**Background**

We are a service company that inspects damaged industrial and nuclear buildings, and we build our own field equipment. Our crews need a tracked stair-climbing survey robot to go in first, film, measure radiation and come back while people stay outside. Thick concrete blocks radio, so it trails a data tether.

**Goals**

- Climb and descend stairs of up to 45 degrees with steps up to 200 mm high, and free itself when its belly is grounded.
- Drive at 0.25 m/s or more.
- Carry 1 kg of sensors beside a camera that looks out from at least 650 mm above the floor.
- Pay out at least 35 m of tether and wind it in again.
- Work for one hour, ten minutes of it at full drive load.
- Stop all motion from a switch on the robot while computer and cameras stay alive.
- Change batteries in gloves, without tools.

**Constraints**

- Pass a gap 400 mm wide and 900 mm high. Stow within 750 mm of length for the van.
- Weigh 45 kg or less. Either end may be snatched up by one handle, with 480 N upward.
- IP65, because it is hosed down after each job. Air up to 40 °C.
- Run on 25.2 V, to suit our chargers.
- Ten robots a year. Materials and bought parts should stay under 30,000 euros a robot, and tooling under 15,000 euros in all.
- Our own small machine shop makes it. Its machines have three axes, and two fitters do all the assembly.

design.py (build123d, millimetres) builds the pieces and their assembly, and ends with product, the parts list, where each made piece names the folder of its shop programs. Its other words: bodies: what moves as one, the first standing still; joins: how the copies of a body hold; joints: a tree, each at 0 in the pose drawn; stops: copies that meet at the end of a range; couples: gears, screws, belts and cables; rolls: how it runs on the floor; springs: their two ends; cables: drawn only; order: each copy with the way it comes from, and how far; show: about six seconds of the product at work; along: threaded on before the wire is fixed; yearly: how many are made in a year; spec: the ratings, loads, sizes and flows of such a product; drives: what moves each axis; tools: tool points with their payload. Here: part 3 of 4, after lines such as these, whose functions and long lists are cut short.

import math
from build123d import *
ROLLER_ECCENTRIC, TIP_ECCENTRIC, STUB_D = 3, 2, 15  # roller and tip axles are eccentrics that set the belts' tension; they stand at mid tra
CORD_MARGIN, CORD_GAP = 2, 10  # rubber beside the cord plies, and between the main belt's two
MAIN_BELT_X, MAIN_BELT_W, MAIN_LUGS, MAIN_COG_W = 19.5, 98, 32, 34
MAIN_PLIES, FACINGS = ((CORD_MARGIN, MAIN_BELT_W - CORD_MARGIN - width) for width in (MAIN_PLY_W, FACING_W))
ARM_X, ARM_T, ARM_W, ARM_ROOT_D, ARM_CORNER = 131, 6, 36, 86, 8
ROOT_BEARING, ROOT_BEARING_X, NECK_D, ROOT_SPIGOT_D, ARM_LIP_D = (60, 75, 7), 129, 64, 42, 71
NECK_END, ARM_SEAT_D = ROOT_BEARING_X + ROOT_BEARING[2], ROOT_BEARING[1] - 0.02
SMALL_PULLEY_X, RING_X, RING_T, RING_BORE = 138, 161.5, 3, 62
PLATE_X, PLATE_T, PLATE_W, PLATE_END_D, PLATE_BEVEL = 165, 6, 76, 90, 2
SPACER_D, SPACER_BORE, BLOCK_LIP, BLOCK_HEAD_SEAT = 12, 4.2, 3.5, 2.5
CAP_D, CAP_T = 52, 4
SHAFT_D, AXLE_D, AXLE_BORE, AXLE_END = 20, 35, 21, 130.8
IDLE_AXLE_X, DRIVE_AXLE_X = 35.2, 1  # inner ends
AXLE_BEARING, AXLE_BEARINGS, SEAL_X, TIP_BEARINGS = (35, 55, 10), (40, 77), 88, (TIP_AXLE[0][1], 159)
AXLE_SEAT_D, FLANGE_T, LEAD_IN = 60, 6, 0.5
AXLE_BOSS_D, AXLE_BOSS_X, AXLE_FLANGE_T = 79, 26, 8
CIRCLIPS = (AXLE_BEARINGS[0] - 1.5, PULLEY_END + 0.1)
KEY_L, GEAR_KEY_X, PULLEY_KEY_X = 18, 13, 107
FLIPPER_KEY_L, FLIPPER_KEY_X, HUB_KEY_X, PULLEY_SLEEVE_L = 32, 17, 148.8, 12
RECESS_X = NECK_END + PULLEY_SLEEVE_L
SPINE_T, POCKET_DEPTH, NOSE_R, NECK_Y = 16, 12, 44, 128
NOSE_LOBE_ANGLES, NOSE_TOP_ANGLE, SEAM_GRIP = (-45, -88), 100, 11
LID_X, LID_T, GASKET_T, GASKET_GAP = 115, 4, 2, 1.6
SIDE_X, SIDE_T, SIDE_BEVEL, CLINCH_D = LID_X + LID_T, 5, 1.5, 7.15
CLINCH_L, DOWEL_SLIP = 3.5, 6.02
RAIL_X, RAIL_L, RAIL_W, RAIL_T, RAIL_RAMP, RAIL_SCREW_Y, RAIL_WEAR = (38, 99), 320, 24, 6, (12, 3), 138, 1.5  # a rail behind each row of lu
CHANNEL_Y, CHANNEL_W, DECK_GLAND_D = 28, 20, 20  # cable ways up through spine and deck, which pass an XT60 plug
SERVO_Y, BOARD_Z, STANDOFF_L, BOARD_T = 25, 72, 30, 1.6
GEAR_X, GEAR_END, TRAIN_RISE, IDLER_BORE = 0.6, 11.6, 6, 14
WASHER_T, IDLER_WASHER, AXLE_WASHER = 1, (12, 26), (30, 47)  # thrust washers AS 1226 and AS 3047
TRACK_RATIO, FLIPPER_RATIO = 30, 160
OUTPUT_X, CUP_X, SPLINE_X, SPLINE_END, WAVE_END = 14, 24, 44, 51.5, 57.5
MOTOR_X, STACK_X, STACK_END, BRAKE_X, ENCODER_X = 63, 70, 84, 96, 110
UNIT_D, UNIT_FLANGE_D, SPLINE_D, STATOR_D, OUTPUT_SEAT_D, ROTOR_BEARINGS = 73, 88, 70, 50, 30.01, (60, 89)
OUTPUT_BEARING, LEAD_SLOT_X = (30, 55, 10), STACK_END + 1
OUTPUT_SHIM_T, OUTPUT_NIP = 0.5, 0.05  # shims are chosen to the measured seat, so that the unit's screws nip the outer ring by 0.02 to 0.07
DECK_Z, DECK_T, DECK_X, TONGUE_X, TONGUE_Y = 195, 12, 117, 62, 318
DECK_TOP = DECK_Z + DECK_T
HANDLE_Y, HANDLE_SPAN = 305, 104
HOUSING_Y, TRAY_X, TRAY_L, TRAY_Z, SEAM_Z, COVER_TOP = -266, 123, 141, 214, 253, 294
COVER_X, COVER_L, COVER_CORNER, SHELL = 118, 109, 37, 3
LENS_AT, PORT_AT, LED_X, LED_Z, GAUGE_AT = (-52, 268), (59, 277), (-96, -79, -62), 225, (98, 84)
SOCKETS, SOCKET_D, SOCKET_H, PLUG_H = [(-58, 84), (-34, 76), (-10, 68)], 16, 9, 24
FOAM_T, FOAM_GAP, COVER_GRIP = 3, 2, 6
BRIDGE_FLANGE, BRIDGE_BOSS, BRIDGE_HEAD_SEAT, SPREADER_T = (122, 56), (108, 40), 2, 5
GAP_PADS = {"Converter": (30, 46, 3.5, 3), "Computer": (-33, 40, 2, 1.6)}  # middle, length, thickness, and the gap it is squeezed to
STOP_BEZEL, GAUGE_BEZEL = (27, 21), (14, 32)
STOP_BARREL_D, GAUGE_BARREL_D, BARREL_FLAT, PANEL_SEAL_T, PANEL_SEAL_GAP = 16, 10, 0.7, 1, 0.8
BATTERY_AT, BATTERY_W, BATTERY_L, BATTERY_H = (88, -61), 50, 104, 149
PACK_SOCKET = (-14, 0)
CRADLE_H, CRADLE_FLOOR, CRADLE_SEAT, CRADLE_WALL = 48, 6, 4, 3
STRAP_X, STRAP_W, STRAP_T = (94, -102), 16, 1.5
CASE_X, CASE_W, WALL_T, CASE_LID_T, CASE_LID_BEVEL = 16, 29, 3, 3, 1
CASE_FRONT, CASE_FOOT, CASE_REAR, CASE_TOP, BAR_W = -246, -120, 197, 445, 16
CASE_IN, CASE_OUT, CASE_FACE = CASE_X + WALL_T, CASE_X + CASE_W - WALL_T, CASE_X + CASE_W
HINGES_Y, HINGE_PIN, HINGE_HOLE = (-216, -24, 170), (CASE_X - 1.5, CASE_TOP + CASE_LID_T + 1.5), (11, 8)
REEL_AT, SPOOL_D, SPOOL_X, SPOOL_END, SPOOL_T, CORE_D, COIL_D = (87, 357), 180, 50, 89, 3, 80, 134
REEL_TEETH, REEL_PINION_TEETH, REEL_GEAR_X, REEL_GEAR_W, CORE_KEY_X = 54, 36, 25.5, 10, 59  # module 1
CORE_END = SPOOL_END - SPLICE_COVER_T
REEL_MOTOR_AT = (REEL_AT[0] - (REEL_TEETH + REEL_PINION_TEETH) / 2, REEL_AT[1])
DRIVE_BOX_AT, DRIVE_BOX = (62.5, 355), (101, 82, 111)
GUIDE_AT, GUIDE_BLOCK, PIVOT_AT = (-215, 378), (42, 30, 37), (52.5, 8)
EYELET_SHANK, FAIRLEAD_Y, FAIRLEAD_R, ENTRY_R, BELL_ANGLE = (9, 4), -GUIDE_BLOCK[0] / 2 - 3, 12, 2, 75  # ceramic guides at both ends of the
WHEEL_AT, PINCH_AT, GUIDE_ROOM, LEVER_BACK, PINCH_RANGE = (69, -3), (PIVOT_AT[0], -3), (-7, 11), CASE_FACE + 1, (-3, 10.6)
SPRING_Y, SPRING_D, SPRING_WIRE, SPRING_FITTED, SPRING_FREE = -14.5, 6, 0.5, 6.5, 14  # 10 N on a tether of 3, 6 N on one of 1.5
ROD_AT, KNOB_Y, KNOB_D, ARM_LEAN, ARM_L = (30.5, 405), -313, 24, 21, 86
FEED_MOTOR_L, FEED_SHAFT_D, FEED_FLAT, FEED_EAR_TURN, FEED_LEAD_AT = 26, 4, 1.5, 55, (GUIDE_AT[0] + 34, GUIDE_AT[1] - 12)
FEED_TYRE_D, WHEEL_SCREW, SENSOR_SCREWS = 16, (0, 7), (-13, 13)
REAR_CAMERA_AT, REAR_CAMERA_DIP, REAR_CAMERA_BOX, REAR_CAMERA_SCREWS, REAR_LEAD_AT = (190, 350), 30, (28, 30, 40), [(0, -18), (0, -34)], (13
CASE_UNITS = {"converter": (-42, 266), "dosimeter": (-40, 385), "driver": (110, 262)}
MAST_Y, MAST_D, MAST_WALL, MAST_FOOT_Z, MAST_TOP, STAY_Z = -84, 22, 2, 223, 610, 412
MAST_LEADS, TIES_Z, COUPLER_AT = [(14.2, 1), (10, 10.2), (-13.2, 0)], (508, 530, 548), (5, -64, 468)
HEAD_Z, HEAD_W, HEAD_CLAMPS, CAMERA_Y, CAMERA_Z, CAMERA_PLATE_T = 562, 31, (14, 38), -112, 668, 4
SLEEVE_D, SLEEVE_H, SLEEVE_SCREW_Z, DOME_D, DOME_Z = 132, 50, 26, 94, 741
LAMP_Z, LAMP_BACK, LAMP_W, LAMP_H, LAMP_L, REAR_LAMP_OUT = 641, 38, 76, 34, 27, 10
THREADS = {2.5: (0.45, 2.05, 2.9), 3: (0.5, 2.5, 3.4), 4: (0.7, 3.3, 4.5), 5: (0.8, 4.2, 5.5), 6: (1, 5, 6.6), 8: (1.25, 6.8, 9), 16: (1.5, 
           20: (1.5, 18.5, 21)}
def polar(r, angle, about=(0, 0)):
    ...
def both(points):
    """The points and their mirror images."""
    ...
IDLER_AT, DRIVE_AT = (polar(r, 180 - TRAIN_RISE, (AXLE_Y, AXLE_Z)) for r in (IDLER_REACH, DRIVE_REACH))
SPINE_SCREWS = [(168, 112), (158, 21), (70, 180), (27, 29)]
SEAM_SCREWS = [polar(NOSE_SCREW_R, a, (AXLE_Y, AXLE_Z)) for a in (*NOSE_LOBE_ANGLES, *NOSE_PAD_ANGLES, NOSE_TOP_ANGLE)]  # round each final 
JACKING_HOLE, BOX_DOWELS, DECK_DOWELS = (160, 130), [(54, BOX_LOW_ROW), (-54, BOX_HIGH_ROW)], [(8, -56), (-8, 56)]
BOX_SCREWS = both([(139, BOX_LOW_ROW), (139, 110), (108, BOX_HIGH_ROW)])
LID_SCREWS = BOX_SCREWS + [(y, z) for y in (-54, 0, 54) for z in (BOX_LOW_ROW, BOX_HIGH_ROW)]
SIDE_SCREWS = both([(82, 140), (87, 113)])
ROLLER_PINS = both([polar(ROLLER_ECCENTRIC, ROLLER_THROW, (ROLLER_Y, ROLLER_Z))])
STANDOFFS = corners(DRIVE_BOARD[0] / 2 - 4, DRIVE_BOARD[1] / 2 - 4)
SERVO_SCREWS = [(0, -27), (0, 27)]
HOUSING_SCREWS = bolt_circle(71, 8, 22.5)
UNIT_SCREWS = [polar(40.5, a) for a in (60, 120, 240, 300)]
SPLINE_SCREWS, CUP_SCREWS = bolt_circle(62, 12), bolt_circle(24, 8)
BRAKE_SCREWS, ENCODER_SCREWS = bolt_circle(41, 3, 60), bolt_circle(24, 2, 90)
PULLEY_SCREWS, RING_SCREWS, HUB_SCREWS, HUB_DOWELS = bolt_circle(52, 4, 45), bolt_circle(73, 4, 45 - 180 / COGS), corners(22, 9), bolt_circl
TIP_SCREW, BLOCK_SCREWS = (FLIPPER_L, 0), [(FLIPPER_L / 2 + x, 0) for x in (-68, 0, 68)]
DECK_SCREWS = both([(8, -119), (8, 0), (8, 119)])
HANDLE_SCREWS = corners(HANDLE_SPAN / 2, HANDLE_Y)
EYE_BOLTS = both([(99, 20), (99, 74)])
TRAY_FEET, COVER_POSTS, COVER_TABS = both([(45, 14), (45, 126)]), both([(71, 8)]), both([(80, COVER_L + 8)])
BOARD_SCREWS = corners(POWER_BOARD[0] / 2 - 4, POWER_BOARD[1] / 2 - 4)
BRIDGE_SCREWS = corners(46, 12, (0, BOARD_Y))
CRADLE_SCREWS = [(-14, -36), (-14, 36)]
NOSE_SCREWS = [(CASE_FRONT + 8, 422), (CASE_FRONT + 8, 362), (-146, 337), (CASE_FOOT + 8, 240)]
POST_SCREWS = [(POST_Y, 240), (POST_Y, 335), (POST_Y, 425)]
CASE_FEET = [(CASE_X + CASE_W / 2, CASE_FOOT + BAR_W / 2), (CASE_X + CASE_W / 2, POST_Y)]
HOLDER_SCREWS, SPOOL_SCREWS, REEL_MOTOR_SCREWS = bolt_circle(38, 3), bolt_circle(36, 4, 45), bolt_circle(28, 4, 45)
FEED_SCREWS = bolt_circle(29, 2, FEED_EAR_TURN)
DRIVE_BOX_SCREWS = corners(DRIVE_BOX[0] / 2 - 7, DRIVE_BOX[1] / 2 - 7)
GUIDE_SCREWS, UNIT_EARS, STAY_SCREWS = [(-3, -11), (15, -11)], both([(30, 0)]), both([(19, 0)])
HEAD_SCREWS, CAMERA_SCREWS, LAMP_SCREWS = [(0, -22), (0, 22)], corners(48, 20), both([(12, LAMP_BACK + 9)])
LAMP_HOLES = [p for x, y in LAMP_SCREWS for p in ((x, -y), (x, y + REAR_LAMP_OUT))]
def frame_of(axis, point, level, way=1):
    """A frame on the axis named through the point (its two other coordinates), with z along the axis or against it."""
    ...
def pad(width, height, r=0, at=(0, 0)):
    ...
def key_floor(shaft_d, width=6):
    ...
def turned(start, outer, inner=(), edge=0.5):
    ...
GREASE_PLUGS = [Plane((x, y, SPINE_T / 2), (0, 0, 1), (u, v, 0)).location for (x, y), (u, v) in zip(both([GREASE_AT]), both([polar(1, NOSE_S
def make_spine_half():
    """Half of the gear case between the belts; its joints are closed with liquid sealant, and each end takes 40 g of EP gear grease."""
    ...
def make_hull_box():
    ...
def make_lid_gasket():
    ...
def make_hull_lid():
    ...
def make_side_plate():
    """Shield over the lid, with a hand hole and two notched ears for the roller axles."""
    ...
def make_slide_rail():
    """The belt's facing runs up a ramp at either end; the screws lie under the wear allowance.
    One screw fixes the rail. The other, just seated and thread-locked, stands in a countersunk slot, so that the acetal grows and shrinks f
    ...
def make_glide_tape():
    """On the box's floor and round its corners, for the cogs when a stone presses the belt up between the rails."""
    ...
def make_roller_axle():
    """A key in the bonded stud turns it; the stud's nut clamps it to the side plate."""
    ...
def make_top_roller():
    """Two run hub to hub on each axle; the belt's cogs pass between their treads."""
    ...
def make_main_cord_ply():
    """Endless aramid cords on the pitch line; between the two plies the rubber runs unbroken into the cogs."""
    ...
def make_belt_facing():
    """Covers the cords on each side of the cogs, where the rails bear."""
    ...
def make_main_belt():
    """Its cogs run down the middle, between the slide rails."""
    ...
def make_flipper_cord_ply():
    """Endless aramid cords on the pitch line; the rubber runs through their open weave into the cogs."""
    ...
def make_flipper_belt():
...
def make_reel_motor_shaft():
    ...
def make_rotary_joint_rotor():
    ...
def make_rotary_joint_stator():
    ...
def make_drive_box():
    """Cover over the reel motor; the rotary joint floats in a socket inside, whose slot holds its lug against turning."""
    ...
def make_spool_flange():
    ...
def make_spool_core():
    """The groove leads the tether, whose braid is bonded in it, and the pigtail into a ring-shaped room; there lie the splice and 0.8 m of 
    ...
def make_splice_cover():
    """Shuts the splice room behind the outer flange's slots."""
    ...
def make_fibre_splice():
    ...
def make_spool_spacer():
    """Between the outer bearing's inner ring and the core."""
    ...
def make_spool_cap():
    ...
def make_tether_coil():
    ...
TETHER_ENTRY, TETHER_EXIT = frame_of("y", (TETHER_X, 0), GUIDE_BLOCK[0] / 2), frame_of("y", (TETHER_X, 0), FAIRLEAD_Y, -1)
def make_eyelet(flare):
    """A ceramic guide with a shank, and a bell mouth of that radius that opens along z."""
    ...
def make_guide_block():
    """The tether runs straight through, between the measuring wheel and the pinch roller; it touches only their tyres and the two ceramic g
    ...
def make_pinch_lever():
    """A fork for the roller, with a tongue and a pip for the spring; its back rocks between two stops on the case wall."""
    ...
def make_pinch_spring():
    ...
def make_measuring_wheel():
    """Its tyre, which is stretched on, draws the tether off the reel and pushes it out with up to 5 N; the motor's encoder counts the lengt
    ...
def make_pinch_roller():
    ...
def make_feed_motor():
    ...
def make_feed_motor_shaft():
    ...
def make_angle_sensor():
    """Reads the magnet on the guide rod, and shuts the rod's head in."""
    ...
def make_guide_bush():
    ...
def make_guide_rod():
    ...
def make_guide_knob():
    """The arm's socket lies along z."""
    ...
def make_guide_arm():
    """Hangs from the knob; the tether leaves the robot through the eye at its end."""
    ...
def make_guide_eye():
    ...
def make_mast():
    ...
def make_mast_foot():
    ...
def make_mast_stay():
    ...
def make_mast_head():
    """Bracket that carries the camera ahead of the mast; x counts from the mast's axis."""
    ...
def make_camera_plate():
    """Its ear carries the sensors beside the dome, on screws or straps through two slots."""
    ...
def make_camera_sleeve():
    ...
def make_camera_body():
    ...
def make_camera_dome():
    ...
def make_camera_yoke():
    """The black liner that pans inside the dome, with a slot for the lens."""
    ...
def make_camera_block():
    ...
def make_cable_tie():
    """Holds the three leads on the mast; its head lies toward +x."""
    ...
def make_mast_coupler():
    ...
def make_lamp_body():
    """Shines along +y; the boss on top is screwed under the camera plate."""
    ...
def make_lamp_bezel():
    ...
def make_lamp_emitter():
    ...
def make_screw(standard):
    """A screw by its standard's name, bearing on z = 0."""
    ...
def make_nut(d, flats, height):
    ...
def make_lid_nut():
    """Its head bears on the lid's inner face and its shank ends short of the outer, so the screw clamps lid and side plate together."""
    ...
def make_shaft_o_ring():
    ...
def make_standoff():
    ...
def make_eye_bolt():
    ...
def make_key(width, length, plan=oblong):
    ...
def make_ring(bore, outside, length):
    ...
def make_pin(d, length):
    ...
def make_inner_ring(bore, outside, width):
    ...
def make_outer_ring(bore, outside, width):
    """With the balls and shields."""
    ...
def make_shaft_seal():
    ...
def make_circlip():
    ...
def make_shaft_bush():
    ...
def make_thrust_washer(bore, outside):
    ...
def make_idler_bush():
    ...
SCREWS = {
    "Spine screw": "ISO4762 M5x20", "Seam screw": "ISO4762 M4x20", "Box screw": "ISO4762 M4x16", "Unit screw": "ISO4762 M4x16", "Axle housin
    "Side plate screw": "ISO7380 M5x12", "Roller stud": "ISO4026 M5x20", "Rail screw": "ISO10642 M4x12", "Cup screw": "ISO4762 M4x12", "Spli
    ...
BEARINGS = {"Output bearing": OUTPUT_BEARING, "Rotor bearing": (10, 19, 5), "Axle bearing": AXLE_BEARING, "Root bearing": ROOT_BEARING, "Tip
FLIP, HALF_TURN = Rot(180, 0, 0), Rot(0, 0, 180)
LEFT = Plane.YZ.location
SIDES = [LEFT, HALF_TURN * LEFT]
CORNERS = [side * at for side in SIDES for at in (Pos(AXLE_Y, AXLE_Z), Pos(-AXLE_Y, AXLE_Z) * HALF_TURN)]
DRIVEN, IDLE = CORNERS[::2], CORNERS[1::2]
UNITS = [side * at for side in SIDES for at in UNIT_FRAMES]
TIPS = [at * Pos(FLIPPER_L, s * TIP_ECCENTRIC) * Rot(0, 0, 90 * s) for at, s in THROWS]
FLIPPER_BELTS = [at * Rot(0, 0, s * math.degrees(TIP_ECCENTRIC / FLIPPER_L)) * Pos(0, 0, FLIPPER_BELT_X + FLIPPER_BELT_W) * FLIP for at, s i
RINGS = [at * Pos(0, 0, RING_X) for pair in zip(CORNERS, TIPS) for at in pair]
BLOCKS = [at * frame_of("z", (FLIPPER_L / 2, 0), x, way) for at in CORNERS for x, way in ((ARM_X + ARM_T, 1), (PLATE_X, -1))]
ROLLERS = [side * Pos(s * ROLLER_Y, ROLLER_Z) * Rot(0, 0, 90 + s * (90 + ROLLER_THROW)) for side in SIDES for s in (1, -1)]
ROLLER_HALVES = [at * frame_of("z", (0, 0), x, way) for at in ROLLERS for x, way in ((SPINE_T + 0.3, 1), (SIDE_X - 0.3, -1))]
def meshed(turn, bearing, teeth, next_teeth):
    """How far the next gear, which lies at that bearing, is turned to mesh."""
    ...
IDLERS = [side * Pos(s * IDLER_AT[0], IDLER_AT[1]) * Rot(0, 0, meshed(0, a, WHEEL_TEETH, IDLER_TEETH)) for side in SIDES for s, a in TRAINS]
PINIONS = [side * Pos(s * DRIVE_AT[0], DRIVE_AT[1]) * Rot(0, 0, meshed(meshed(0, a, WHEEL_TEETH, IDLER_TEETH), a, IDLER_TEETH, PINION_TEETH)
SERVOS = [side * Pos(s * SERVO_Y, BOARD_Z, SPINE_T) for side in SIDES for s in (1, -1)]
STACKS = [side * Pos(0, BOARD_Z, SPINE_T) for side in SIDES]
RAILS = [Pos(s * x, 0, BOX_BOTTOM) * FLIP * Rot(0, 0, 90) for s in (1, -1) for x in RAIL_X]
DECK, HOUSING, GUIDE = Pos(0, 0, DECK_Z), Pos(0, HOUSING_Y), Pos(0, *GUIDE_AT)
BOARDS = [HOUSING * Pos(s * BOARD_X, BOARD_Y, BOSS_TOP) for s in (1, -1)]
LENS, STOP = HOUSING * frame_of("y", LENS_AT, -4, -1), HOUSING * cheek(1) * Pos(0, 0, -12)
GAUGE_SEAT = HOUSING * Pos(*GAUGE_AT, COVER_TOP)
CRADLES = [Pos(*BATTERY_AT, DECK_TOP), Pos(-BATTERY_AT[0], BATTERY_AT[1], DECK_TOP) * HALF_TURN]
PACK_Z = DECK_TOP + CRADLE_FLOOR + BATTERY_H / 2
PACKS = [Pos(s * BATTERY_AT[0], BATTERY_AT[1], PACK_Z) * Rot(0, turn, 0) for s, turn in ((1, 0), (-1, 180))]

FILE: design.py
REEL, REEL_MOTOR, MOTOR_BOX = (LEFT * Pos(*at) for at in (REEL_AT, REEL_MOTOR_AT, DRIVE_BOX_AT))
REEL_PINION = REEL_MOTOR * Rot(0, 0, meshed(0, 180, REEL_TEETH, REEL_PINION_TEETH) + 90)
HOLDERS = [REEL * Pos(0, 0, CASE_IN), REEL * Pos(0, 0, CASE_OUT) * FLIP]
HINGES = [Pos(HINGE_PIN[0], y, HINGE_PIN[1]) for y in HINGES_Y]
ROD, KNOB = frame_of("y", ROD_AT, CASE_FRONT, -1), Pos(ROD_AT[0], KNOB_Y, ROD_AT[1]) * Rot(180 + ARM_LEAN, 0, 0)
FEED = GUIDE * Pos(*WHEEL_AT)
REAR_LENS = Plane((CASE_X - REAR_CAMERA_BOX[0] / 2, *REAR_CAMERA_AT), (-1, 0, 0), (0, *polar(1, -REAR_CAMERA_DIP))).location
SPRING = GUIDE * frame_of("x", (SPRING_Y, 0), CASE_FACE)
CAMERA, DOME = Pos(0, CAMERA_Y, CAMERA_Z), Pos(0, CAMERA_Y, DOME_Z)
LAMPS = [Pos(0, CAMERA_Y, LAMP_Z) * turn for turn in (HALF_TURN, Pos(0, REAR_LAMP_OUT))]


def on(frames, piece, *levels, at=((0, 0),), way=1, axis="z"):
    """Copies of a piece in each frame, at each level and point."""
    frames = frames if isinstance(frames, list) else [frames]
    return [frame * frame_of(axis, p, z, way) * piece for frame in frames for z in levels or [0] for p in at]


def keyed(frames, key, shaft_d, level, width=6):
    return [frame * frame_of("x", (0, level), key_floor(shaft_d, width)) * Rot(0, 0, 90) * key for frame in frames]


def opposed(frames):
    return [frame * Rot(0, 0, turn) for frame in frames for turn in (0, 180)]


if __name__ == "__main__":
    sizes = {standard: make_screw(standard) for standard in set(SCREWS.values())}
    screw = {name: sizes[standard] for name, standard in SCREWS.items()}
    inner = {name: make_inner_ring(*size) for name, size in BEARINGS.items()}
    outer = {name: make_outer_ring(*size) for name, size in BEARINGS.items()}
    key, flipper_key, small_key = make_key(6, KEY_L), make_key(6, FLIPPER_KEY_L, pad), make_key(5, 10)
    bush, strap, grommet, dowel = make_shaft_bush(), make_battery_strap(), make_grommet(), make_pin(6, 16)
    socket, plug = make_panel_socket(), make_cable_plug()
    assembly = Compound(children=[
        *on(SIDES, make_spine_half()),  # Spine half
        *on(SIDES, screw["Spine screw"], 10, at=SPINE_SCREWS),  # Spine screw
        *on(SIDES, screw["Seam screw"], SEAM_GRIP, at=SEAM_SCREWS),  # Seam screw
        *on(LEFT, make_idler_pin(), at=both([IDLER_AT])),  # Idler pin
        *on(LEFT, make_pin(6, 50), -25, at=ROLLER_PINS),  # Spine dowel
        *on([side * at for side in SIDES for at in GREASE_PLUGS], screw["Grease plug"]),  # Grease plug
        *on(SIDES, dowel, SPINE_T - 8, at=BOX_DOWELS),  # Box dowel
        *on(SIDES, make_hull_box()),  # Hull box
        *on(SIDES, screw["Box screw"], 8, at=BOX_SCREWS, way=-1),  # Box screw
        *on(SIDES, make_lid_gasket(), LID_X - (GASKET_T + GASKET_GAP) / 2),  # Lid gasket
        *on(SIDES, make_hull_lid(), LID_X),  # Hull lid
        *on(SIDES, make_lid_nut(), LID_X, at=SIDE_SCREWS),  # Lid nut
        *on(SIDES, screw["Lid screw"], SIDE_X, at=LID_SCREWS),  # Lid screw
        *on(SIDES, make_side_plate(), SIDE_X),  # Side plate
        *on(SIDES, screw["Side plate screw"], SIDE_X + SIDE_T, at=SIDE_SCREWS),  # Side plate screw
        *on(RAILS, make_slide_rail()),  # Slide rail
        *on(RAILS, screw["Rail screw"], RAIL_T - RAIL_WEAR, at=both([(RAIL_SCREW_Y, 0)])),  # Rail screw
        *on(SIDES, make_glide_tape(), sum(RAIL_X) / 2),  # Glide tape
        *on(ROLLERS, make_roller_axle()),  # Roller axle
        *on(ROLLER_HALVES, make_top_roller()),  # Top roller
        *on(SIDES, screw["Roller stud"], SIDE_X + 10, at=ROLLER_PINS),  # Roller stud
        *on(SIDES, make_nut(5, 8, 4.7), SIDE_X + SIDE_T, at=ROLLER_PINS),  # Roller nut
        *on(SIDES, make_main_belt(), MAIN_BELT_X),  # Main belt
        *on(SIDES, make_main_cord_ply(), *[MAIN_BELT_X + z for z in MAIN_PLIES]),  # Main cord ply
        *on(SIDES, make_belt_facing(), *[MAIN_BELT_X + z for z in FACINGS]),  # Belt facing
        *on(SERVOS, make_servo_drive()),  # Servo drive
        *on(SERVOS, screw["Servo drive screw"], 3, at=SERVO_SCREWS),  # Servo drive screw
        *on(STACKS, make_standoff(), at=STANDOFFS),  # Standoff
        *on(STACKS, make_drive_board(), STANDOFF_L),  # Drive board
        *on(STACKS, screw["Drive board screw"], STANDOFF_L + BOARD_T, at=STANDOFFS),  # Drive board screw

        *on(UNITS, make_gear_housing()),  # Gear housing
        *on(UNITS, screw["Unit screw"], SPINE_T + FLANGE_T, at=UNIT_SCREWS),  # Unit screw
        *on(UNITS, inner["Output bearing"], OUTPUT_X),  # Output bearing inner ring
        *on(UNITS, outer["Output bearing"], OUTPUT_X),  # Output bearing outer ring
        *on(UNITS, make_ring(45, OUTPUT_BEARING[1] - 0.1, OUTPUT_SHIM_T), OUTPUT_X - OUTPUT_SHIM_T + OUTPUT_NIP / 2),  # Output shim
        *on(PINIONS, make_pinion_shaft()),  # Pinion shaft
        *on(PINIONS, make_flexspline())[::2],  # Track flexspline
        *on(PINIONS, make_flexspline())[1::2],  # Flipper flexspline
        *on(PINIONS, screw["Cup screw"], CUP_X + 5, at=CUP_SCREWS),  # Cup screw
        *on(UNITS[::2], make_circular_spline()),  # Track circular spline
        *on(UNITS[1::2], make_circular_spline()),  # Flipper circular spline
        *on(UNITS[::2], make_wave_generator()),  # Track wave generator
        *on(UNITS[1::2], make_wave_generator()),  # Flipper wave generator
        *on(UNITS, make_bearing_plate()),  # Bearing plate
        *on(UNITS, make_motor_housing()),  # Motor housing
        *on(UNITS, screw["Spline screw"], MOTOR_X + 4, at=SPLINE_SCREWS),  # Spline screw
        *on(UNITS, make_stator()),  # Motor stator
        *on(UNITS, make_rotor()),  # Motor rotor
        *on(UNITS, make_rotor_shaft()),  # Rotor shaft
        *on(UNITS, make_ring(4.3, 12, 1), SPLINE_X - 1),  # Wave generator washer
        *on(UNITS, screw["Wave generator screw"], SPLINE_X - 1, way=-1),  # Wave generator screw
        *on(UNITS, inner["Rotor bearing"], *ROTOR_BEARINGS),  # Rotor bearing inner ring
        *on(UNITS, outer["Rotor bearing"], *ROTOR_BEARINGS),  # Rotor bearing outer ring
        *on(UNITS, make_brake_body()),  # Brake body
        *on(UNITS, make_brake_disc()),  # Brake disc
        *on(UNITS, screw["Brake screw"], ENCODER_X - 4, at=BRAKE_SCREWS),  # Brake screw
        *on(UNITS, make_encoder_magnet(), ENCODER_X - 4),  # Encoder magnet
        *on(UNITS, make_encoder()),  # Encoder
        *on(UNITS, screw["Encoder screw"], ENCODER_X + 2.5, at=ENCODER_SCREWS),  # Encoder screw
        *on(IDLERS, make_idler_gear()),  # Idler gear
        *on(IDLERS, make_idler_bush(), GEAR_X + 0.15),  # Idler bush
        *on(LEFT, make_thrust_washer(*IDLER_WASHER), -POCKET_DEPTH, -WASHER_T / 2, POCKET_DEPTH - WASHER_T, at=both([IDLER_AT])),  # Idler washer
        *on(IDLE, make_thrust_washer(*AXLE_WASHER), -WASHER_T / 2),  # Axle washer
        *on(DRIVEN, make_track_gear()),  # Track gear
        *on(IDLE, make_flipper_gear()),  # Flipper gear
        *keyed(DRIVEN, key, AXLE_D, GEAR_KEY_X),  # Track gear key
        *keyed(opposed(IDLE), flipper_key, SHAFT_D, FLIPPER_KEY_X),  # Flipper gear key

        *on(CORNERS, make_axle_housing()),  # Axle housing
        *on(CORNERS, screw["Axle housing screw"], AXLE_BOSS_X + AXLE_FLANGE_T, at=HOUSING_SCREWS),  # Axle housing screw
        *on(CORNERS, inner["Axle bearing"], *AXLE_BEARINGS),  # Axle bearing inner ring
        *on(CORNERS, outer["Axle bearing"], *AXLE_BEARINGS),  # Axle bearing outer ring
        *on(CORNERS, make_shaft_seal(), SEAL_X),  # Shaft seal
        *on(DRIVEN, make_drive_axle()),  # Drive axle
        *on(IDLE, make_idle_axle()),  # Idle axle
        *on(CORNERS, make_circlip(), *CIRCLIPS),  # Circlip
        *[at * Pos(0, 0, x) * bush for at, x in zip(CORNERS, 2 * (DRIVE_AXLE_X, IDLE_AXLE_X))],  # Inner bush
        *on(CORNERS, make_shaft_o_ring(), AXLE_END - 16.2),  # Shaft O-ring
        *on(CORNERS, bush, AXLE_END, way=-1),  # Outer bush
        *on(CORNERS, make_main_pulley()),  # Main pulley
        *keyed(CORNERS, key, AXLE_D, PULLEY_KEY_X),  # Pulley key
        *on(CORNERS, make_belt_flange()),  # Belt flange
        *on(CORNERS, inner["Root bearing"], ROOT_BEARING_X),  # Root bearing inner ring
        *on(CORNERS, outer["Root bearing"], ROOT_BEARING_X),  # Root bearing outer ring
        *on(CORNERS, make_root_pulley()),  # Root pulley
        *on(CORNERS, make_ring(4.2, 6, PULLEY_SLEEVE_L), NECK_END, at=PULLEY_SCREWS),  # Pulley sleeve
        *on(CORNERS, screw["Pulley screw"], RECESS_X, at=PULLEY_SCREWS),  # Pulley screw
        *on(RINGS, make_guide_ring()),  # Guide ring
        *on(RINGS, screw["Ring screw"], RING_T, at=RING_SCREWS),  # Ring screw

        *on(IDLE, make_flipper_shaft()),  # Flipper shaft
        *on(CORNERS, make_flipper_hub()),  # Flipper hub
        *keyed(opposed(CORNERS), flipper_key, SHAFT_D, HUB_KEY_X),  # Hub key
        *on(CORNERS, make_pin(6, 10), PLATE_X - 6.5, at=HUB_DOWELS),  # Hub dowel
        *on(CORNERS, make_flipper_plate(), PLATE_X),  # Flipper plate
        *on(CORNERS, screw["Hub screw"], PLATE_X + PLATE_T, at=HUB_SCREWS),  # Hub screw
        *on(CORNERS, screw["Shaft bolt"], PLATE_X + PLATE_T),  # Shaft bolt
        *on(CORNERS, make_inner_arm(), ARM_X),  # Inner arm
        *on(CORNERS, screw["Arm screw"], ARM_X, at=[TIP_SCREW], way=-1),  # Arm screw
        *on(BLOCKS, make_slide_block()),  # Slide block
        *on(CORNERS, make_cheek_spacer(), ARM_X + ARM_T, at=BLOCK_SCREWS),  # Cheek spacer
        *on(CORNERS, screw["Block screw"], ARM_X + BLOCK_HEAD_SEAT, at=BLOCK_SCREWS, way=-1),  # Block screw
        *on(TIPS, make_tip_axle()),  # Tip axle
        *on(TIPS, inner["Tip bearing"], *TIP_BEARINGS),  # Tip bearing inner ring
        *on(TIPS, outer["Tip bearing"], *TIP_BEARINGS),  # Tip bearing outer ring
        *on(TIPS, make_tip_pulley()),  # Tip pulley
        *on(TIPS, make_ring(STUB_D + 0.1, 21, 1), PLATE_X - 1),  # Tip shim
        *on(CORNERS, make_tip_cap(), PLATE_X + PLATE_T, at=[TIP_SCREW]),  # Tip cap
        *on(CORNERS, screw["Cap screw"], PLATE_X + PLATE_T + CAP_T, at=[TIP_SCREW]),  # Cap screw
        *on(FLIPPER_BELTS, make_flipper_belt()),  # Flipper belt
        *on(FLIPPER_BELTS, make_flipper_cord_ply(), CORD_MARGIN),  # Flipper cord ply

        DECK * make_deck(),  # Deck-1
        *on(DECK, dowel, -8, at=DECK_DOWELS),  # Deck dowel
        *on(DECK, screw["Deck screw"], DECK_T, at=DECK_SCREWS),  # Deck screw
        *on(DECK, make_handle(), DECK_T, at=[(0, -HANDLE_Y), (0, HANDLE_Y)]),  # Handle
        *on(DECK, screw["Handle screw"], DECK_T + 19, at=HANDLE_SCREWS),  # Handle screw
        *on(DECK, make_eye_bolt(), DECK_T, at=EYE_BOLTS),  # Eye bolt
        *on(DECK, make_deck_gland(), DECK_T, at=[(0, -CHANNEL_Y), (0, CHANNEL_Y)]),  # Deck gland
        HOUSING * make_heat_bridge(),  # Heat bridge-1
        *on(HOUSING, screw["Bridge screw"], DECK_Z + BRIDGE_HEAD_SEAT, at=BRIDGE_SCREWS, way=-1),  # Bridge screw
        HOUSING * make_gap_pad("Converter"),  # Converter pad-1
        HOUSING * make_gap_pad("Computer"),  # Computer pad-1
        HOUSING * make_housing_tray(),  # Housing tray-1
        *on(HOUSING, screw["Tray screw"], DECK_Z, at=TRAY_FEET, way=-1),  # Tray screw
        HOUSING * Pos(0, 0, SEAM_Z - (FOAM_T - FOAM_GAP) / 2) * make_housing_gasket(),  # Housing gasket-1
        HOUSING * make_housing_cover(),  # Housing cover-1
        *on(HOUSING, screw["Cover screw"], SEAM_Z - COVER_GRIP, at=COVER_POSTS, way=-1),  # Cover screw
        *on(HOUSING, screw["Cover screw"], SEAM_Z + COVER_GRIP, at=COVER_TABS),  # Cover screw
        BOARDS[0] * make_power_board(),  # Power board-1
        BOARDS[1] * make_computer(),  # Computer-1
        *on(BOARDS, screw["Board screw"], BOARD_T, at=BOARD_SCREWS),  # Board screw
        *on(HOUSING, turned(-1, [(3.8, 0), (3, 3.5)], edge=0.4), SHELL, at=[(x, LED_Z) for x in LED_X], way=-1, axis="y"),  # Status lamp
        *on(HOUSING, grommet, TRAY_L - SHELL, at=TRAY_HOLES, axis="y"),  # Grommet
        *on(HOUSING, socket, COVER_TOP, at=SOCKETS[:1]),  # Mast socket
        *on(HOUSING, socket, COVER_TOP, at=SOCKETS[1:]),  # Trunk socket
        *on(HOUSING, make_nut(SOCKET_D, 19, 3), COVER_TOP, at=SOCKETS),  # Socket nut
        *on(HOUSING, plug, COVER_TOP, at=SOCKETS[:1]),  # Mast plug
        *on(HOUSING, plug, COVER_TOP, at=SOCKETS[1:]),  # Trunk plug
        LENS * make_front_camera(),  # Front camera-1
        LENS * make_wide_lens(),  # Front lens-1
        HOUSING * frame_of("y", PORT_AT, 0, -1) * make_microphone(),  # Microphone-1
        HOUSING * cheek(-1) * make_start_button(),  # Start button-1
        HOUSING * cheek(-1) * Pos(0, 0, -SHELL - 3) * make_nut(16, 19, 3),  # Button nut-1
        STOP * make_stop_switch(),  # Stop switch-1
        STOP * make_stop_lever(),  # Stop lever-1
        STOP * make_panel_seal(STOP_BEZEL, STOP_BARREL_D),  # Switch seal-1
        STOP * Pos(0, 0, -SHELL - 3) * make_nut(STOP_BARREL_D, 19, 3),  # Switch nut-1
        GAUGE_SEAT * make_charge_gauge(),  # Charge gauge-1
        GAUGE_SEAT * make_gauge_bar(),  # Gauge bar-1
        GAUGE_SEAT * make_panel_seal(GAUGE_BEZEL, GAUGE_BARREL_D),  # Gauge seal-1
        GAUGE_SEAT * Pos(0, 0, -SHELL - 3) * make_nut(GAUGE_BARREL_D, 14, 3),  # Gauge nut-1
        HOUSING * Pos(29, 50, COVER_TOP - 6) * make_loudspeaker(),  # Loudspeaker-1
        *on(CRADLES, make_battery_cradle()),  # Battery cradle
        *on(CRADLES, screw["Cradle screw"], CRADLE_SEAT, at=CRADLE_SCREWS),  # Cradle screw
        *on(PACKS, make_battery()),  # Battery
        *on(Pos(0, BATTERY_AT[1], PACK_Z), make_battery_plug(), BATTERY_L / 2, at=both([(BATTERY_AT[0] + PACK_SOCKET[0], 0)]), axis="y"),  # Battery plug
        *on(CRADLES, make_battery_hood(), CRADLE_FLOOR + BATTERY_H),  # Battery hood
        *on(DECK, strap, DECK_T, at=[(x, BATTERY_AT[1]) for x in STRAP_X]),  # Battery strap

        LEFT * Pos(0, 0, CASE_X) * make_inner_wall(),  # Inner wall-1
        LEFT * Pos(0, 0, CASE_OUT) * make_outer_wall(),  # Outer wall-1
        *on([LEFT * Pos(*FEED_LEAD_AT, CASE_OUT), LEFT * Pos(*REAR_LEAD_AT, CASE_X)], make_grommet(3)),  # Case grommet
        REAR_LENS * make_rear_camera(),  # Rear camera-1
        REAR_LENS * make_wide_lens(),  # Rear lens-1
        *on(REAR_LENS, screw["Rear camera screw"], -REAR_CAMERA_BOX[0] / 2 - WALL_T, at=REAR_CAMERA_SCREWS, way=-1, axis="x"),  # Rear camera screw
        LEFT * Pos(0, 0, CASE_IN) * make_case_nose(),  # Case nose-1
        LEFT * Pos(0, 0, CASE_IN) * make_case_post(),  # Case post-1
        *on(LEFT, screw["Wall screw"], CASE_X, at=NOSE_SCREWS + POST_SCREWS, way=-1),  # Wall screw
        *on(LEFT, screw["Wall screw"], CASE_FACE, at=NOSE_SCREWS + POST_SCREWS),  # Wall screw
        *on(DECK, screw["Case foot screw"], at=CASE_FEET, way=-1),  # Case foot screw
        Pos(0, 0, CASE_TOP) * make_case_lid(),  # Case lid-1
        *on(HINGES, make_hinge_fixed_leaf()),  # Hinge fixed leaf
        *on(HINGES, make_hinge_moving_leaf()),  # Hinge moving leaf
        *on(HINGES, screw["Hinge screw"], at=both([(HINGE_HOLE[1], -HINGE_HOLE[0])]), way=-1, axis="x"),  # Hinge screw
        *on(HINGES, screw["Hinge screw"], at=[(HINGE_HOLE[0], s * HINGE_HOLE[1]) for s in (1, -1)]),  # Hinge screw
        LEFT * Pos(*CASE_UNITS["converter"], CASE_IN) * make_media_converter(),  # Media converter-1
        LEFT * Pos(*CASE_UNITS["dosimeter"], CASE_IN) * make_dosimeter(),  # Dosimeter-1
        LEFT * Pos(*CASE_UNITS["driver"], CASE_IN) * make_reel_driver(),  # Reel driver-1

        *on([LEFT * Pos(*at) for at in CASE_UNITS.values()], screw["Case unit screw"], CASE_X, at=UNIT_EARS, way=-1),  # Case unit screw
        *on(HOLDERS, make_bearing_holder()),  # Bearing holder
        *on(HOLDERS, screw["Holder screw"], -WALL_T, at=HOLDER_SCREWS, way=-1),  # Holder screw
        *on(HOLDERS, inner["Reel bearing"], 1),  # Reel bearing inner ring
        *on(HOLDERS, outer["Reel bearing"], 1),  # Reel bearing outer ring
        REEL * make_reel_axle(),  # Reel axle-1
        REEL * make_reel_gear(),  # Reel gear-1
        *keyed([REEL], small_key, STUB_D, REEL_GEAR_X + REEL_GEAR_W / 2, 5),  # Reel key
        *keyed([REEL], small_key, STUB_D, CORE_KEY_X, 5),  # Reel key
        REEL_MOTOR * Pos(0, 0, CASE_X) * make_reel_motor(),  # Reel motor-1
        REEL_PINION * Pos(0, 0, CASE_X) * make_reel_motor_shaft(),  # Reel motor shaft-1
        *on(REEL_MOTOR, screw["Reel motor screw"], CASE_IN, at=REEL_MOTOR_SCREWS),  # Reel motor screw
        REEL_PINION * make_reel_pinion(),  # Reel pinion-1
        *on(REEL_PINION, screw["Pinion set screw"], 9, at=[(0, REEL_GEAR_X + REEL_GEAR_W + 3)], axis="x"),  # Pinion set screw
        REEL * make_rotary_joint_rotor(),  # Rotary joint rotor-1
        REEL * make_rotary_joint_stator(),  # Rotary joint stator-1
        MOTOR_BOX * Pos(0, 0, CASE_X) * make_drive_box(),  # Drive box-1
        *on(MOTOR_BOX, screw["Drive box screw"], CASE_IN, at=DRIVE_BOX_SCREWS),  # Drive box screw
        REEL * make_spool_spacer(),  # Spool spacer-1
        REEL * make_spool_core(),  # Spool core-1
        REEL * make_fibre_splice(),  # Fibre splice-1
        REEL * Pos(0, 0, CORE_END) * make_splice_cover(),  # Splice cover-1
        *on(REEL, make_spool_flange(), SPOOL_X, SPOOL_END),  # Spool flange
        *on(REEL, screw["Spool screw"], SPOOL_X, at=SPOOL_SCREWS, way=-1),  # Spool screw
        *on(REEL, screw["Spool screw"], SPOOL_END + SPOOL_T, at=SPOOL_SCREWS),  # Spool screw
        REEL * Pos(0, 0, SPOOL_END) * make_spool_cap(),  # Spool cap-1
        *on(REEL, screw["Spool bolt"], SPOOL_END + SPOOL_T + 2),  # Spool bolt
        REEL * make_tether_coil(),  # Tether coil-1
        GUIDE * make_guide_block(),  # Guide block-1
        *on(GUIDE, screw["Guide screw"], CASE_OUT, at=GUIDE_SCREWS, way=-1, axis="x"),  # Guide screw
        GUIDE * TETHER_EXIT * make_eyelet(FAIRLEAD_R),  # Fairlead-1
        GUIDE * TETHER_ENTRY * make_eyelet(ENTRY_R),  # Entry eyelet-1
        FEED * make_feed_motor(),  # Feed motor-1
        FEED * HALF_TURN * make_feed_motor_shaft(),  # Feed motor shaft-1
        *on(FEED, screw["Feed motor screw"], -GUIDE_BLOCK[1] / 2 - 2, at=FEED_SCREWS, way=-1),  # Feed motor screw
        FEED * make_measuring_wheel(),  # Measuring wheel-1
        FEED * Pos(0, 0, -4) * make_ring(11.5, FEED_TYRE_D, 8),  # Feed tyre-1
        *on(FEED, screw["Wheel set screw"], -FEED_FLAT - 4, at=[WHEEL_SCREW], way=-1, axis="x"),  # Wheel set screw
        GUIDE * make_pinch_lever(),  # Pinch lever-1
        SPRING * make_pinch_spring(),  # Pinch spring-1
        GUIDE * Pos(*PINCH_AT, GUIDE_ROOM[0] + 0.25) * make_pin(3, 16),  # Pinch pin-1
        GUIDE * Pos(*PINCH_AT) * make_pinch_roller(),  # Pinch roller-1
        GUIDE * Pos(*PINCH_AT, -4) * make_ring(7, 11, 8),  # Pinch tyre-1
        GUIDE * Pos(*PIVOT_AT, GUIDE_BLOCK[1] / 2) * screw["Pinch screw"],  # Pinch screw-1
        GUIDE * Pos(*PIVOT_AT, -GUIDE_BLOCK[1] / 2) * FLIP * make_nut(3, 5.5, 3.9),  # Pinch nut-1
        ROD * make_angle_sensor(),  # Angle sensor-1
        *on(ROD, screw["Sensor screw"], -BAR_W - 14, at=[(0, z) for z in SENSOR_SCREWS], way=-1),  # Sensor screw
        ROD * make_guide_bush(),  # Guide bush-1
        ROD * make_guide_rod(),  # Guide rod-1
        ROD * Pos(0, 0, -BAR_W - 7.1) * make_encoder_magnet(),  # Sensor magnet-1
        KNOB * make_guide_knob(),  # Guide knob-1
        KNOB * make_guide_arm(),  # Guide arm-1
        KNOB * Pos(0, 0, ARM_L) * make_guide_eye(),  # Guide eye-1

        Pos(0, MAST_Y, DECK_TOP) * make_mast_foot(),  # Mast foot-1
        Pos(0, MAST_Y, DECK_Z) * FLIP * screw["Mast foot screw"],  # Mast foot screw-1
        Pos(0, MAST_Y, MAST_FOOT_Z) * make_mast(),  # Mast-1
        Pos(0, MAST_Y, STAY_Z) * make_mast_stay(),  # Mast stay-1
        *on(LEFT * Pos(MAST_Y, STAY_Z), screw["Stay screw"], CASE_IN, at=STAY_SCREWS),  # Stay screw
        *on(Pos(0, MAST_Y), make_cable_tie(), *TIES_Z),  # Cable tie
        Pos(*COUPLER_AT) * make_mast_coupler(),  # Mast coupler-1
        LEFT * Pos(MAST_Y, 0) * make_mast_head(),  # Mast head-1
        *on(LEFT, screw["Mast set screw"], -MAST_D / 2 - 4, at=[(MAST_Y, MAST_FOOT_Z + 20), (MAST_Y, STAY_Z)], way=-1),  # Mast set screw
        *on(LEFT, screw["Head clamp screw"], MAST_D / 2 + 6, at=[(MAST_Y, HEAD_Z + z) for z in HEAD_CLAMPS]),  # Head clamp screw
        CAMERA * Pos(0, 0, -CAMERA_PLATE_T) * make_camera_plate(),  # Camera plate-1
        *on(CAMERA, screw["Head screw"], at=HEAD_SCREWS),  # Head screw
        *on(LAMPS, make_lamp_body()),  # Lamp body
        *on(LAMPS, make_lamp_bezel()),  # Lamp bezel
        *on(LAMPS, make_lamp_emitter(), LAMP_BACK + LAMP_L - 3, at=both([(12, 0)]), axis="y"),  # Lamp emitter
        *on(CAMERA, screw["Lamp screw"], at=LAMP_HOLES),  # Lamp screw
        CAMERA * make_camera_body(),  # Camera body-1
        DOME * make_camera_dome(),  # Camera dome-1
        DOME * make_camera_yoke(),  # Camera yoke-1
        DOME * make_camera_block(),  # Camera block-1
        *on(CAMERA, screw["Camera screw"], -CAMERA_PLATE_T, at=CAMERA_SCREWS, way=-1),  # Camera screw
        CAMERA * make_camera_sleeve(),  # Camera sleeve-1
        *on([CAMERA * Rot(0, 0, 90 * k) for k in range(4)], screw["Sleeve screw"], SLEEVE_D / 2, at=[(0, SLEEVE_SCREW_Z)], axis="x"),  # Sleeve screw
    ])


# ---------------------------------------------------------------- product

ALU, STAINLESS, STEEL, ACETAL = "aluminium 6061-T6", "stainless steel 303", "alloy steel 42CrMo4", "acetal (POM)"
BLACK, BLACK_PLASTIC = "#17181a anodised aluminium", "black plastic"
MADE = [
    (ALU, "aluminium", "Spine half, Hull box, Hull lid, Side plate, Gear housing, Bearing plate, Motor housing, Axle housing, Main pulley, Belt flange, Flipper plate, Inner arm, "
                       "Guide ring, Cheek spacer, Spool spacer, Bearing holder, Measuring wheel, Camera plate"),
    (ALU, BLACK, "Deck, Heat bridge, Inner wall, Outer wall, Case nose, Case post, Case lid, Spool core, Splice cover, Spool flange, Spool cap, "
                 "Mast foot, Mast, Mast stay, Mast head, Camera sleeve, Guide arm"),
    ("aluminium 5052-H32", BLACK, "Battery hood"),
    (STAINLESS, "stainless steel", "Roller axle, Rotor shaft, Drive axle, Idle axle, Tip axle, Reel axle, Reel pinion, Guide rod"),
    ("case-hardening steel 16MnCr5", "steel", "Pinion shaft, Idler gear, Idler pin, Track gear, Flipper gear"),
    (STEEL, "nickel", "Flipper shaft, Flipper hub"),
    (ACETAL, BLACK_PLASTIC, "Slide rail, Top roller, Slide block, Pinch roller"),
    (ACETAL, "#a9abab plastic", "Root pulley, Tip pulley"),
    (ACETAL, "#f2f0e6 plastic", "Tip cap, Reel gear"),
    ("PA12", "white paint", "Housing tray, Housing cover"),
    ("PA12", BLACK_PLASTIC, "Battery cradle, Drive box, Guide block, Pinch lever"),
    ("stainless steel 304", "stainless steel", "Pinch spring"),
    (ALU, "#c8323c anodised aluminium", "Guide knob"),
    ("rubber NR", "black rubber", "Main belt, Flipper belt"),
    ("rubber NBR", "black rubber", "Lid gasket"),
    ("foam", "light grey rubber", "Housing gasket"),  # closed cells
    ("FR4", "green plastic", "Power board, Drive board"),
]


def bought(name, material, finish, grams, threads=None):
    return {"bought": name, "material": material, "finish": finish, "grams": grams, **({"threads": threads} if threads else {})}


def threads(points, d, start, end, male=False, pitch=None, axis="z"):
    return [{"male": male, "d": d, "pitch": pitch or THREADS[d][0], "from": frame_of(axis, p, start).position, "to": frame_of(axis, p, end).position} for p in points]


def bearing(name, sold_as, grams=None):
    return {f"{name} {ring} ring": bought(sold_as, "bearing steel", "steel", grams * share) if grams else {"bought": sold_as} for ring, share in (("inner", 0.4), ("outer", 0.6))}


def reducer(use, ratio, torque):
    name = f"strain wave reducer, size 20 cup set 70 x 33.5, boss holes and flatted bore 9 to order, {ratio} to 1, {torque} N m"
    return {f"{use} circular spline": bought(name, "cast iron", "grey steel", 120), f"{use} flexspline": bought(name, "alloy steel", "bright steel", 56),
            f"{use} wave generator": bought(name, "bearing steel", "bright steel", 104)}


CENTRE = [(0, 0)]
POLES = {"Trunk": "2 poles of 30 A and 4 of 5 A", "Mast": "8 poles of 3 A"}
STOP_SWITCH = "latching rotary stop switch with sealed shaft, 90 degrees, M16 x 1 barrel, 2 NC, 30 V 6 A, IP67"
GAUGE = "potted battery bar gauge 24 V, M10 x 1 barrel, IP67"
REAR_CAMERA = "wide-angle network box camera 28 x 30 x 40, 150 degrees, 12 V 2 W, IP67"
FEED_DRIVE = "flat brushless gear motor 22 mm with two-hole flange and flatted shaft, 24 V 3 W, 400 rpm, 0.04 N m, encoder, IP65"
CORD_SLEEVE = "endless woven aramid belt sleeve, rubberised, 1 thick, 400 N/mm, length within 1"
MOTOR = "frameless torque motor 50 x 14, bore 26, 0.42 N m, 24 V 170 W, Hall sensors, thermistor"
ANGLE_MAGNET = "NdFeB disc magnet 6 x 3 for angle sensors, N35H, magnetised across its diameter"
BRAKE = "thin spring-applied brake 0.6 N m, 24 V 5 W, bore 8, 48 x 14"
DOME_CAMERA = "pan-tilt-zoom dome camera with its two motors, 12 V 10 W, IP66"
LAMP = "LED work lamp with two emitters, 12 V 5 W, IP67"
ROTARY_JOINT = "fibre optic rotary joint, one channel, M8 nose, bend-insensitive pigtails"
REEL_DRIVE = "brushless planetary gear motor 36 mm, 24 V 25 W, 200 rpm, 0.9 N m, encoder, IP65"
SOLD = {
    **{name: {"bought": standard, "material": "stainless steel", "finish": "stainless steel"} for name, standard in SCREWS.items()},
    **bearing("Output bearing", "crossed roller bearing 30 x 55 x 10, sealed, 7.6 kN", 120), **bearing("Axle bearing", "ball bearing 6907-2RS, 35 x 55 x 10", 75),
    **bearing("Root bearing", "ball bearing 6712-2RS, 60 x 75 x 7, stainless", 60),
    **bearing("Rotor bearing", "BEARING 6800"), **bearing("Tip bearing", "BEARING 6802"), **bearing("Reel bearing", "BEARING 6802"),  # 6802: stainless with lip seals
    **reducer("Track", TRACK_RATIO, 15), **reducer("Flipper", FLIPPER_RATIO, 40),
    **{name: {"bought": SCREWS[name], "finish": "blackened steel"} for name in ("Cup screw", "Spline screw", "Unit screw")},  # class 12.9
    **{name: {"bought": SCREWS[name], "material": "stainless steel", "finish": "blackened stainless steel"} for name in ("Wall screw", "Hub screw", "Mast set screw")},
    "Motor stator": bought(MOTOR, "laminated silicon steel, copper", "copper", 114), "Motor rotor": bought(MOTOR, "steel ring with neodymium magnets", "nickel", 45),
    "Brake body": bought(BRAKE, "steel", "zinc steel", 125, threads(ENCODER_SCREWS, 2.5, ENCODER_X, ENCODER_X - 5)), "Brake disc": bought(BRAKE, "steel", "blackened steel", 12),
    "Encoder": bought("magnetic multiturn encoder module, 14 bit, 5 V", "FR4", "green plastic", 4), "Encoder magnet": bought(ANGLE_MAGNET, "neodymium magnet", "nickel", 0.64),
    "Output shim": bought("shim ring DIN 988 45 x 55 x 0.5", "spring steel", "steel", 3), "Spine dowel": {"bought": "ISO2338 6x50"},
    "Box dowel": {"bought": "ISO2338 6x16"}, "Deck dowel": {"bought": "ISO2338 6x16"}, "Hub dowel": {"bought": "ISO2338 6x10"},
    "Idler washer": bought("hardened thrust washer AS 1226, 12 x 26 x 1", "spring steel", "steel", 3), "Axle washer": bought("hardened thrust washer AS 3047, 30 x 47 x 1", "spring steel", "steel", 8),
    "Main cord ply": bought(f"{CORD_SLEEVE}, 1126 round, slit 42 wide", "aramid fabric", "black fabric", 51),
    "Belt facing": bought("endless woven polyamide wear fabric, 1 thick, rubberised on its back, 1120 round, slit 29 wide", "polyamide fabric", "black fabric", 30),
    "Glide tape": bought("self-adhesive UHMW polyethylene tape, 36 x 0.5", "HDPE", BLACK_PLASTIC, 5),
    "Flipper cord ply": bought(f"{CORD_SLEEVE}, 822 round, slit 18 wide", "aramid fabric", "black fabric", 16),
    "Idler bush": bought("wrapped plain bush 12 x 14 x 10, PTFE lined", "bronze", "bronze", 3),
    **{name: bought("polymer collar bush, bore 20, outside 23, 16.5 long", "plastic", "grey plastic", 3) for name in ("Inner bush", "Outer bush")},
    **{name: bought("parallel key DIN6885 A 6 x 6 x 18", "steel C45", "bright steel", 4.7) for name in ("Track gear key", "Pulley key")},
    **{name: bought("parallel key DIN6885 B 6 x 6 x 32", "steel C45", "bright steel", 9) for name in ("Flipper gear key", "Hub key")},
    "Reel key": bought("parallel key DIN6885 A 5 x 5 x 10", "steel C45", "bright steel", 1.8),
    "Shaft seal": bought("rotary shaft seal 40 x 55 x 7, type A, nbr", "rubber", "black rubber", 16),
    "Circlip": {**bought("shaft circlip DIN 471 35 x 1.5, groove 33 x 1.6", "stainless spring steel", "stainless steel", 4), "flexible": True},
    "Standoff": bought("hexagon standoff M3 x 30, male-female", "brass", "brass", 6.5, threads(CENTRE, 3, 0, -6, True) + threads(CENTRE, 3, STANDOFF_L, STANDOFF_L - 8)),
    "Servo drive": bought("brushless servo drive 12 to 60 V, 10 A, 30 A peak, CAN, separate logic supply, safe torque off, brake output", "aluminium", "dark blue paint", 80),
    "Handle": bought("bridge handle, 104 centres, M6", "PA6-GF30", BLACK_PLASTIC, 65),
    "Eye bolt": bought("light lashing eye, M6 x 11 stud, stainless", "stainless steel", "stainless steel", 24, threads(CENTRE, 6, 0, -11, True)),
    "Deck gland": bought("short dome gland M20 x 1.5 for cable of 6 to 12, black, IP68", "PA6", BLACK_PLASTIC, 10, threads(CENTRE, DECK_GLAND_D, 0, -8, True)),
    **{f"{use} socket": bought(f"rear-mounted panel socket M16 x 1 with sealing ring, {poles}, IP67", "PA6", BLACK_PLASTIC, 12, threads(CENTRE, SOCKET_D, -SHELL, SOCKET_H, True, 1))
       for use, poles in POLES.items()},
    **{f"{use} plug": bought(f"moulded-on cable plug with M16 x 1 coupling ring and strain relief, {poles}, IP67", "PA6", BLACK_PLASTIC, 12, threads(CENTRE, SOCKET_D, 3.5, SOCKET_H, pitch=1))
       for use, poles in POLES.items()},
    "Socket nut": bought("panel nut M16 x 1", "PA6", BLACK_PLASTIC, 1, threads(CENTRE, SOCKET_D, 0, 3, pitch=1)),
    "Grommet": bought("sealing grommet 16 x 7, bore 7", "rubber", "black rubber", 1), "Case grommet": bought("sealing grommet 16 x 7, bore 3", "rubber", "black rubber", 1),
    "Computer": bought("conduction-cooled single-board computer with aluminium heat spreader, CAN, Ethernet switch, radio relay and tilt sensor, 5 V 8 W", "FR4", "dark green plastic", 140),
    **{f"{use} pad": bought(f"very soft thermal gap pad, adhesive on one side, 5 W/mK, {length} x {BRIDGE_BOSS[1] - 2} x {thickness}", "silicone", "grey rubber", round(0.12 * length * thickness))
       for use, (_, length, thickness, _) in GAP_PADS.items()},
    "Status lamp": bought("LED 3 mm, blue, 5 V with resistor and leads", "plastic", "#6f8cff plastic", 0.2),
    "Front camera": bought("wide-angle camera 38 mm, 5 V 1.5 W, IP67", "aluminium", "dark grey paint", 50), "Front lens": bought("wide-angle camera 38 mm, 5 V 1.5 W, IP67", "glass", BLACK_PLASTIC, 4),
    "Microphone": bought("sealed panel microphone 10 mm, IP67", "aluminium", "dark grey paint", 3),
    "Start button": bought("push button 16 mm, 1 NO, 30 V 1 A, blue lamp 5 V, IP67", "PC", "#3a55ff plastic", 8, threads(CENTRE, 16, 0, -12, True, 1)),
    **{f"{use} nut": bought(f"panel nut M{d} x 1", "brass", "nickel", 3, threads(CENTRE, d, 0, 3, pitch=1)) for use, d in (("Button", 16), ("Switch", STOP_BARREL_D), ("Gauge", GAUGE_BARREL_D))},
    **{f"{use} seal": bought(f"flat nitrile panel seal {w} x {h} x {PANEL_SEAL_T}", "rubber", "black rubber", 0.5) for use, (w, h) in (("Switch", STOP_BEZEL), ("Gauge", GAUGE_BEZEL))},
    "Stop switch": bought(STOP_SWITCH, "PA6", BLACK_PLASTIC, 10, threads(CENTRE, STOP_BARREL_D, 0, -10, True, 1)), "Stop lever": bought(STOP_SWITCH, "PA6", "yellow plastic", 2),
    "Charge gauge": bought(GAUGE, "ABS", BLACK_PLASTIC, 3, threads(CENTRE, GAUGE_BARREL_D, 0, -10, True, 1)), "Gauge bar": bought(GAUGE, "PC", "#58a028 plastic", 0.2),
    "Loudspeaker": bought("sealed loudspeaker 30 x 18, 8 ohm 2 W, IP67", "ABS", BLACK_PLASTIC, 8),
    "Battery": bought("lithium-ion battery pack 25.2 V 10 Ah, 30 A, IP65, for parallel use, with fuse, protection board and thermistor", "ABS", "#c4b382 plastic", 1250,
                      threads([PACK_SOCKET], 16, BATTERY_L / 2, BATTERY_L / 2 - 11, axis="y")),
    "Battery plug": bought("sealed angled power plug with M16 coupling ring, 2 poles, 30 A", "PA6", BLACK_PLASTIC, 16, threads(CENTRE, 16, 0, -10, True)),
    "Battery strap": {**bought("hook-and-loop strap, webbing 16 x 600", "fabric", "black fabric", 10), "flexible": True},
    "Cable tie": {**bought("cable tie 4.6 x 120, black nylon", "PA6", BLACK_PLASTIC, 1), "flexible": True},
    "Mast coupler": bought("sealed in-line plug and socket, 8 pins, 30 V 2 A", "PA6", "#2c3f8f plastic", 12),
    "Hinge fixed leaf": bought("torque hinge 38 x 35, stainless, 0.1 N m", "stainless steel", "stainless steel", 9),
    "Hinge moving leaf": bought("torque hinge 38 x 35, stainless, 0.1 N m", "stainless steel", "stainless steel", 8),
    **{name: bought(sold_as, "aluminium", "grey paint", grams, threads(UNIT_EARS, 3, 0, 7)) for name, sold_as, grams in (
        ("Media converter", "fibre media converter 12 V 3 W, IP67", 130), ("Dosimeter", "gamma dose rate module 12 V 0.5 W, IP67", 60), ("Reel driver", "two-channel brushless motor driver 24 V 3 A, CAN, IP67", 90))},
    "Reel motor": bought(REEL_DRIVE, "steel", "steel", 400, threads(REEL_MOTOR_SCREWS, 3, 0, -7)), "Reel motor shaft": bought(REEL_DRIVE, "steel", "steel", 13),
    "Rotary joint rotor": bought(ROTARY_JOINT, "stainless steel", "steel", 8, threads(CENTRE, 8, CASE_X - 2, CASE_X + 6, True)), "Rotary joint stator": bought(ROTARY_JOINT, "stainless steel", "steel", 28),
    "Tether coil": bought("aramid-braided bend-insensitive optical fibre cable 3 mm, 44 m", "PA6", "#d9c9c2 plastic", 320),  # a full spool takes 93 m, or 400 m of 1.4 mm
    "Fibre splice": bought("mechanical optical fibre splice 4 x 4 x 40", "plastic", "white plastic", 1),
    "Feed motor": bought(FEED_DRIVE, "steel", "black paint", 55), "Feed motor shaft": bought(FEED_DRIVE, "stainless steel", "steel", 2),
    "Feed tyre": bought("polyurethane tyre 11.5 x 16 x 8, 70 Shore A", "rubber", "black rubber", 1),
    "Fairlead": bought("polished ceramic trumpet guide, bore 5, shank 9 x 4, flare radius 12", "titania ceramic", BLACK_PLASTIC, 7),
    "Entry eyelet": bought("polished ceramic flanged eyelet, bore 5, shank 9 x 4", "titania ceramic", BLACK_PLASTIC, 1.5),
    "Rear camera": bought(REAR_CAMERA, "aluminium", "black paint", 65, threads(REAR_CAMERA_SCREWS, 3, -REAR_CAMERA_BOX[0] / 2, 7 - REAR_CAMERA_BOX[0] / 2, axis="x")),
    "Rear lens": bought(REAR_CAMERA, "glass", BLACK_PLASTIC, 4),
    "Angle sensor": bought("potted touchless magnetic angle sensor with two-hole flange, 5 V", "PA6", BLACK_PLASTIC, 14), "Sensor magnet": bought(ANGLE_MAGNET, "neodymium magnet", "nickel", 0.64),
    "Guide bush": bought("polymer collar bush, bore 10, outside 12, 15 long", "plastic", "grey plastic", 1),
    "Guide eye": bought("polished ceramic-coated guide eye, M5 stud", "aluminium", "black paint", 8, threads(CENTRE, 5, 0, -8, True)),
    "Pinch tyre": bought("silicone tube 7 x 11, cut 8 long", "silicone", "black rubber", 0.5), "Pinch nut": {"bought": "ISO10511 M3"}, "Pinch pin": {"bought": "ISO2338 3x16"},
    "Roller nut": {"bought": "ISO4032 M5", "material": "stainless steel", "finish": "stainless steel"},
    "Lid nut": bought("closed-end press-in nut M5, head 10 x 8, knurled shank, watertight", "stainless steel", "stainless steel", 4.6, threads(CENTRE, 5, CLINCH_L, CLINCH_L - 9)),
    "Shaft O-ring": bought("nitrile O-ring, bore 19.7, cord 1.8", "rubber", "black rubber", 0.2),
    "Pulley sleeve": bought("spacer sleeve, bore 4.2, outside 6, 12 long", "stainless steel", "stainless steel", 1.4),
    "Tip shim": bought("shim ring DIN 988 15 x 21 x 1", "stainless steel", "stainless steel", 1.3),
    "Wave generator washer": bought("large washer 4.3 x 12 x 1", "steel", "zinc steel", 0.8),
    "Lamp body": bought(LAMP, "aluminium", "aluminium", 105, threads(LAMP_SCREWS, 4, CAMERA_Z - CAMERA_PLATE_T - LAMP_Z, CAMERA_Z - CAMERA_PLATE_T - LAMP_Z - 9)),
    "Lamp bezel": bought(LAMP, "PC", "dark grey plastic", 2), "Lamp emitter": bought(LAMP, "glass", "#f3f0c0 plastic", 1),
    "Camera body": bought(DOME_CAMERA, "aluminium", "#b9bcc6 paint", 560, threads(CAMERA_SCREWS, 4, 0, 8) + [
        t for axis in "xy" for s in (1, -1) for t in threads([(0, SLEEVE_SCREW_Z)], 3, s * (SLEEVE_D / 2 - 3), s * (SLEEVE_D / 2 - 10), axis=axis)]),
    "Camera dome": bought(DOME_CAMERA, "PC", "#3a3d48 clear", 45), "Camera yoke": bought(DOME_CAMERA, "ABS", BLACK_PLASTIC, 70), "Camera block": bought(DOME_CAMERA, "ABS", BLACK_PLASTIC, 125),
}
SETS = {"Spine screw": 4, "Seam screw": 5, "Top roller": 2, "Main cord ply": 2, "Belt facing": 2,
        "Box screw": 6, "Lid screw": 12, "Lid nut": 4, "Side plate screw": 4, "Rail screw": 2, "Servo drive screw": 2, "Standoff": 4, "Drive board screw": 4, "Unit screw": 4,
        "Cup screw": 8, "Spline screw": 12, "Brake screw": 3, "Encoder screw": 2, "Axle housing screw": 8, "Circlip": 2, "Pulley screw": 4, "Pulley sleeve": 4, "Hub screw": 4, "Block screw": 3,
        "Cheek spacer": 3, "Slide block": 2, "Ring screw": 4, "Hub key": 2, "Hub dowel": 2, "Flipper gear key": 2, "Idler washer": 2, "Box dowel": 2, "Grease plug": 2,
        "Deck screw": 6, "Handle": 2, "Handle screw": 4, "Eye bolt": 4, "Deck gland": 2, "Tray screw": 4, "Cover screw": 2, "Board screw": 8, "Status lamp": 3, "Grommet": 3,
        "Trunk socket": 2, "Trunk plug": 2, "Socket nut": 3, "Cradle screw": 2, "Wall screw": 7, "Case foot screw": 2, "Hinge screw": 6, "Case unit screw": 6, "Holder screw": 3,
        "Reel motor screw": 4, "Drive box screw": 4, "Spool screw": 4, "Guide screw": 2, "Sensor screw": 2, "Stay screw": 2, "Mast set screw": 2, "Head clamp screw": 2, "Head screw": 2, "Lamp emitter": 2,
        "Bridge screw": 4, "Feed motor screw": 2, "Rear camera screw": 2, "Cable tie": 3,
        "Lamp screw": 4, "Camera screw": 4, "Sleeve screw": 4, **{f"{b} bearing {ring} ring": 2 for b in ("Rotor", "Axle", "Tip") for ring in ("inner", "outer")}}


def of(names, *numbers):
    """Copies of the pieces named that belong to those corners or sides; SETS says how many each has."""
    return [f"{name}-{(k - 1) * SETS.get(name, 1) + i + 1}" for name in names.split(", ") for k in numbers or [1] for i in range(SETS.get(name, 1))]


def rings(name, number):
    return [f"{name} bearing {ring} ring-{number}" for ring in ("inner", "outer")]


X, Y, Z = Vector(1, 0, 0), Vector(0, 1, 0), Vector(0, 0, 1)
FOUR = (1, 2, 3, 4)
SIDE = dict(zip(FOUR, (1, 1, 2, 2)))
ROLLER_SIDE = {k + 4 * (s - 1): s for s in (1, 2) for k in FOUR}
USE = dict(zip(FOUR, 2 * ("Track", "Flipper")))
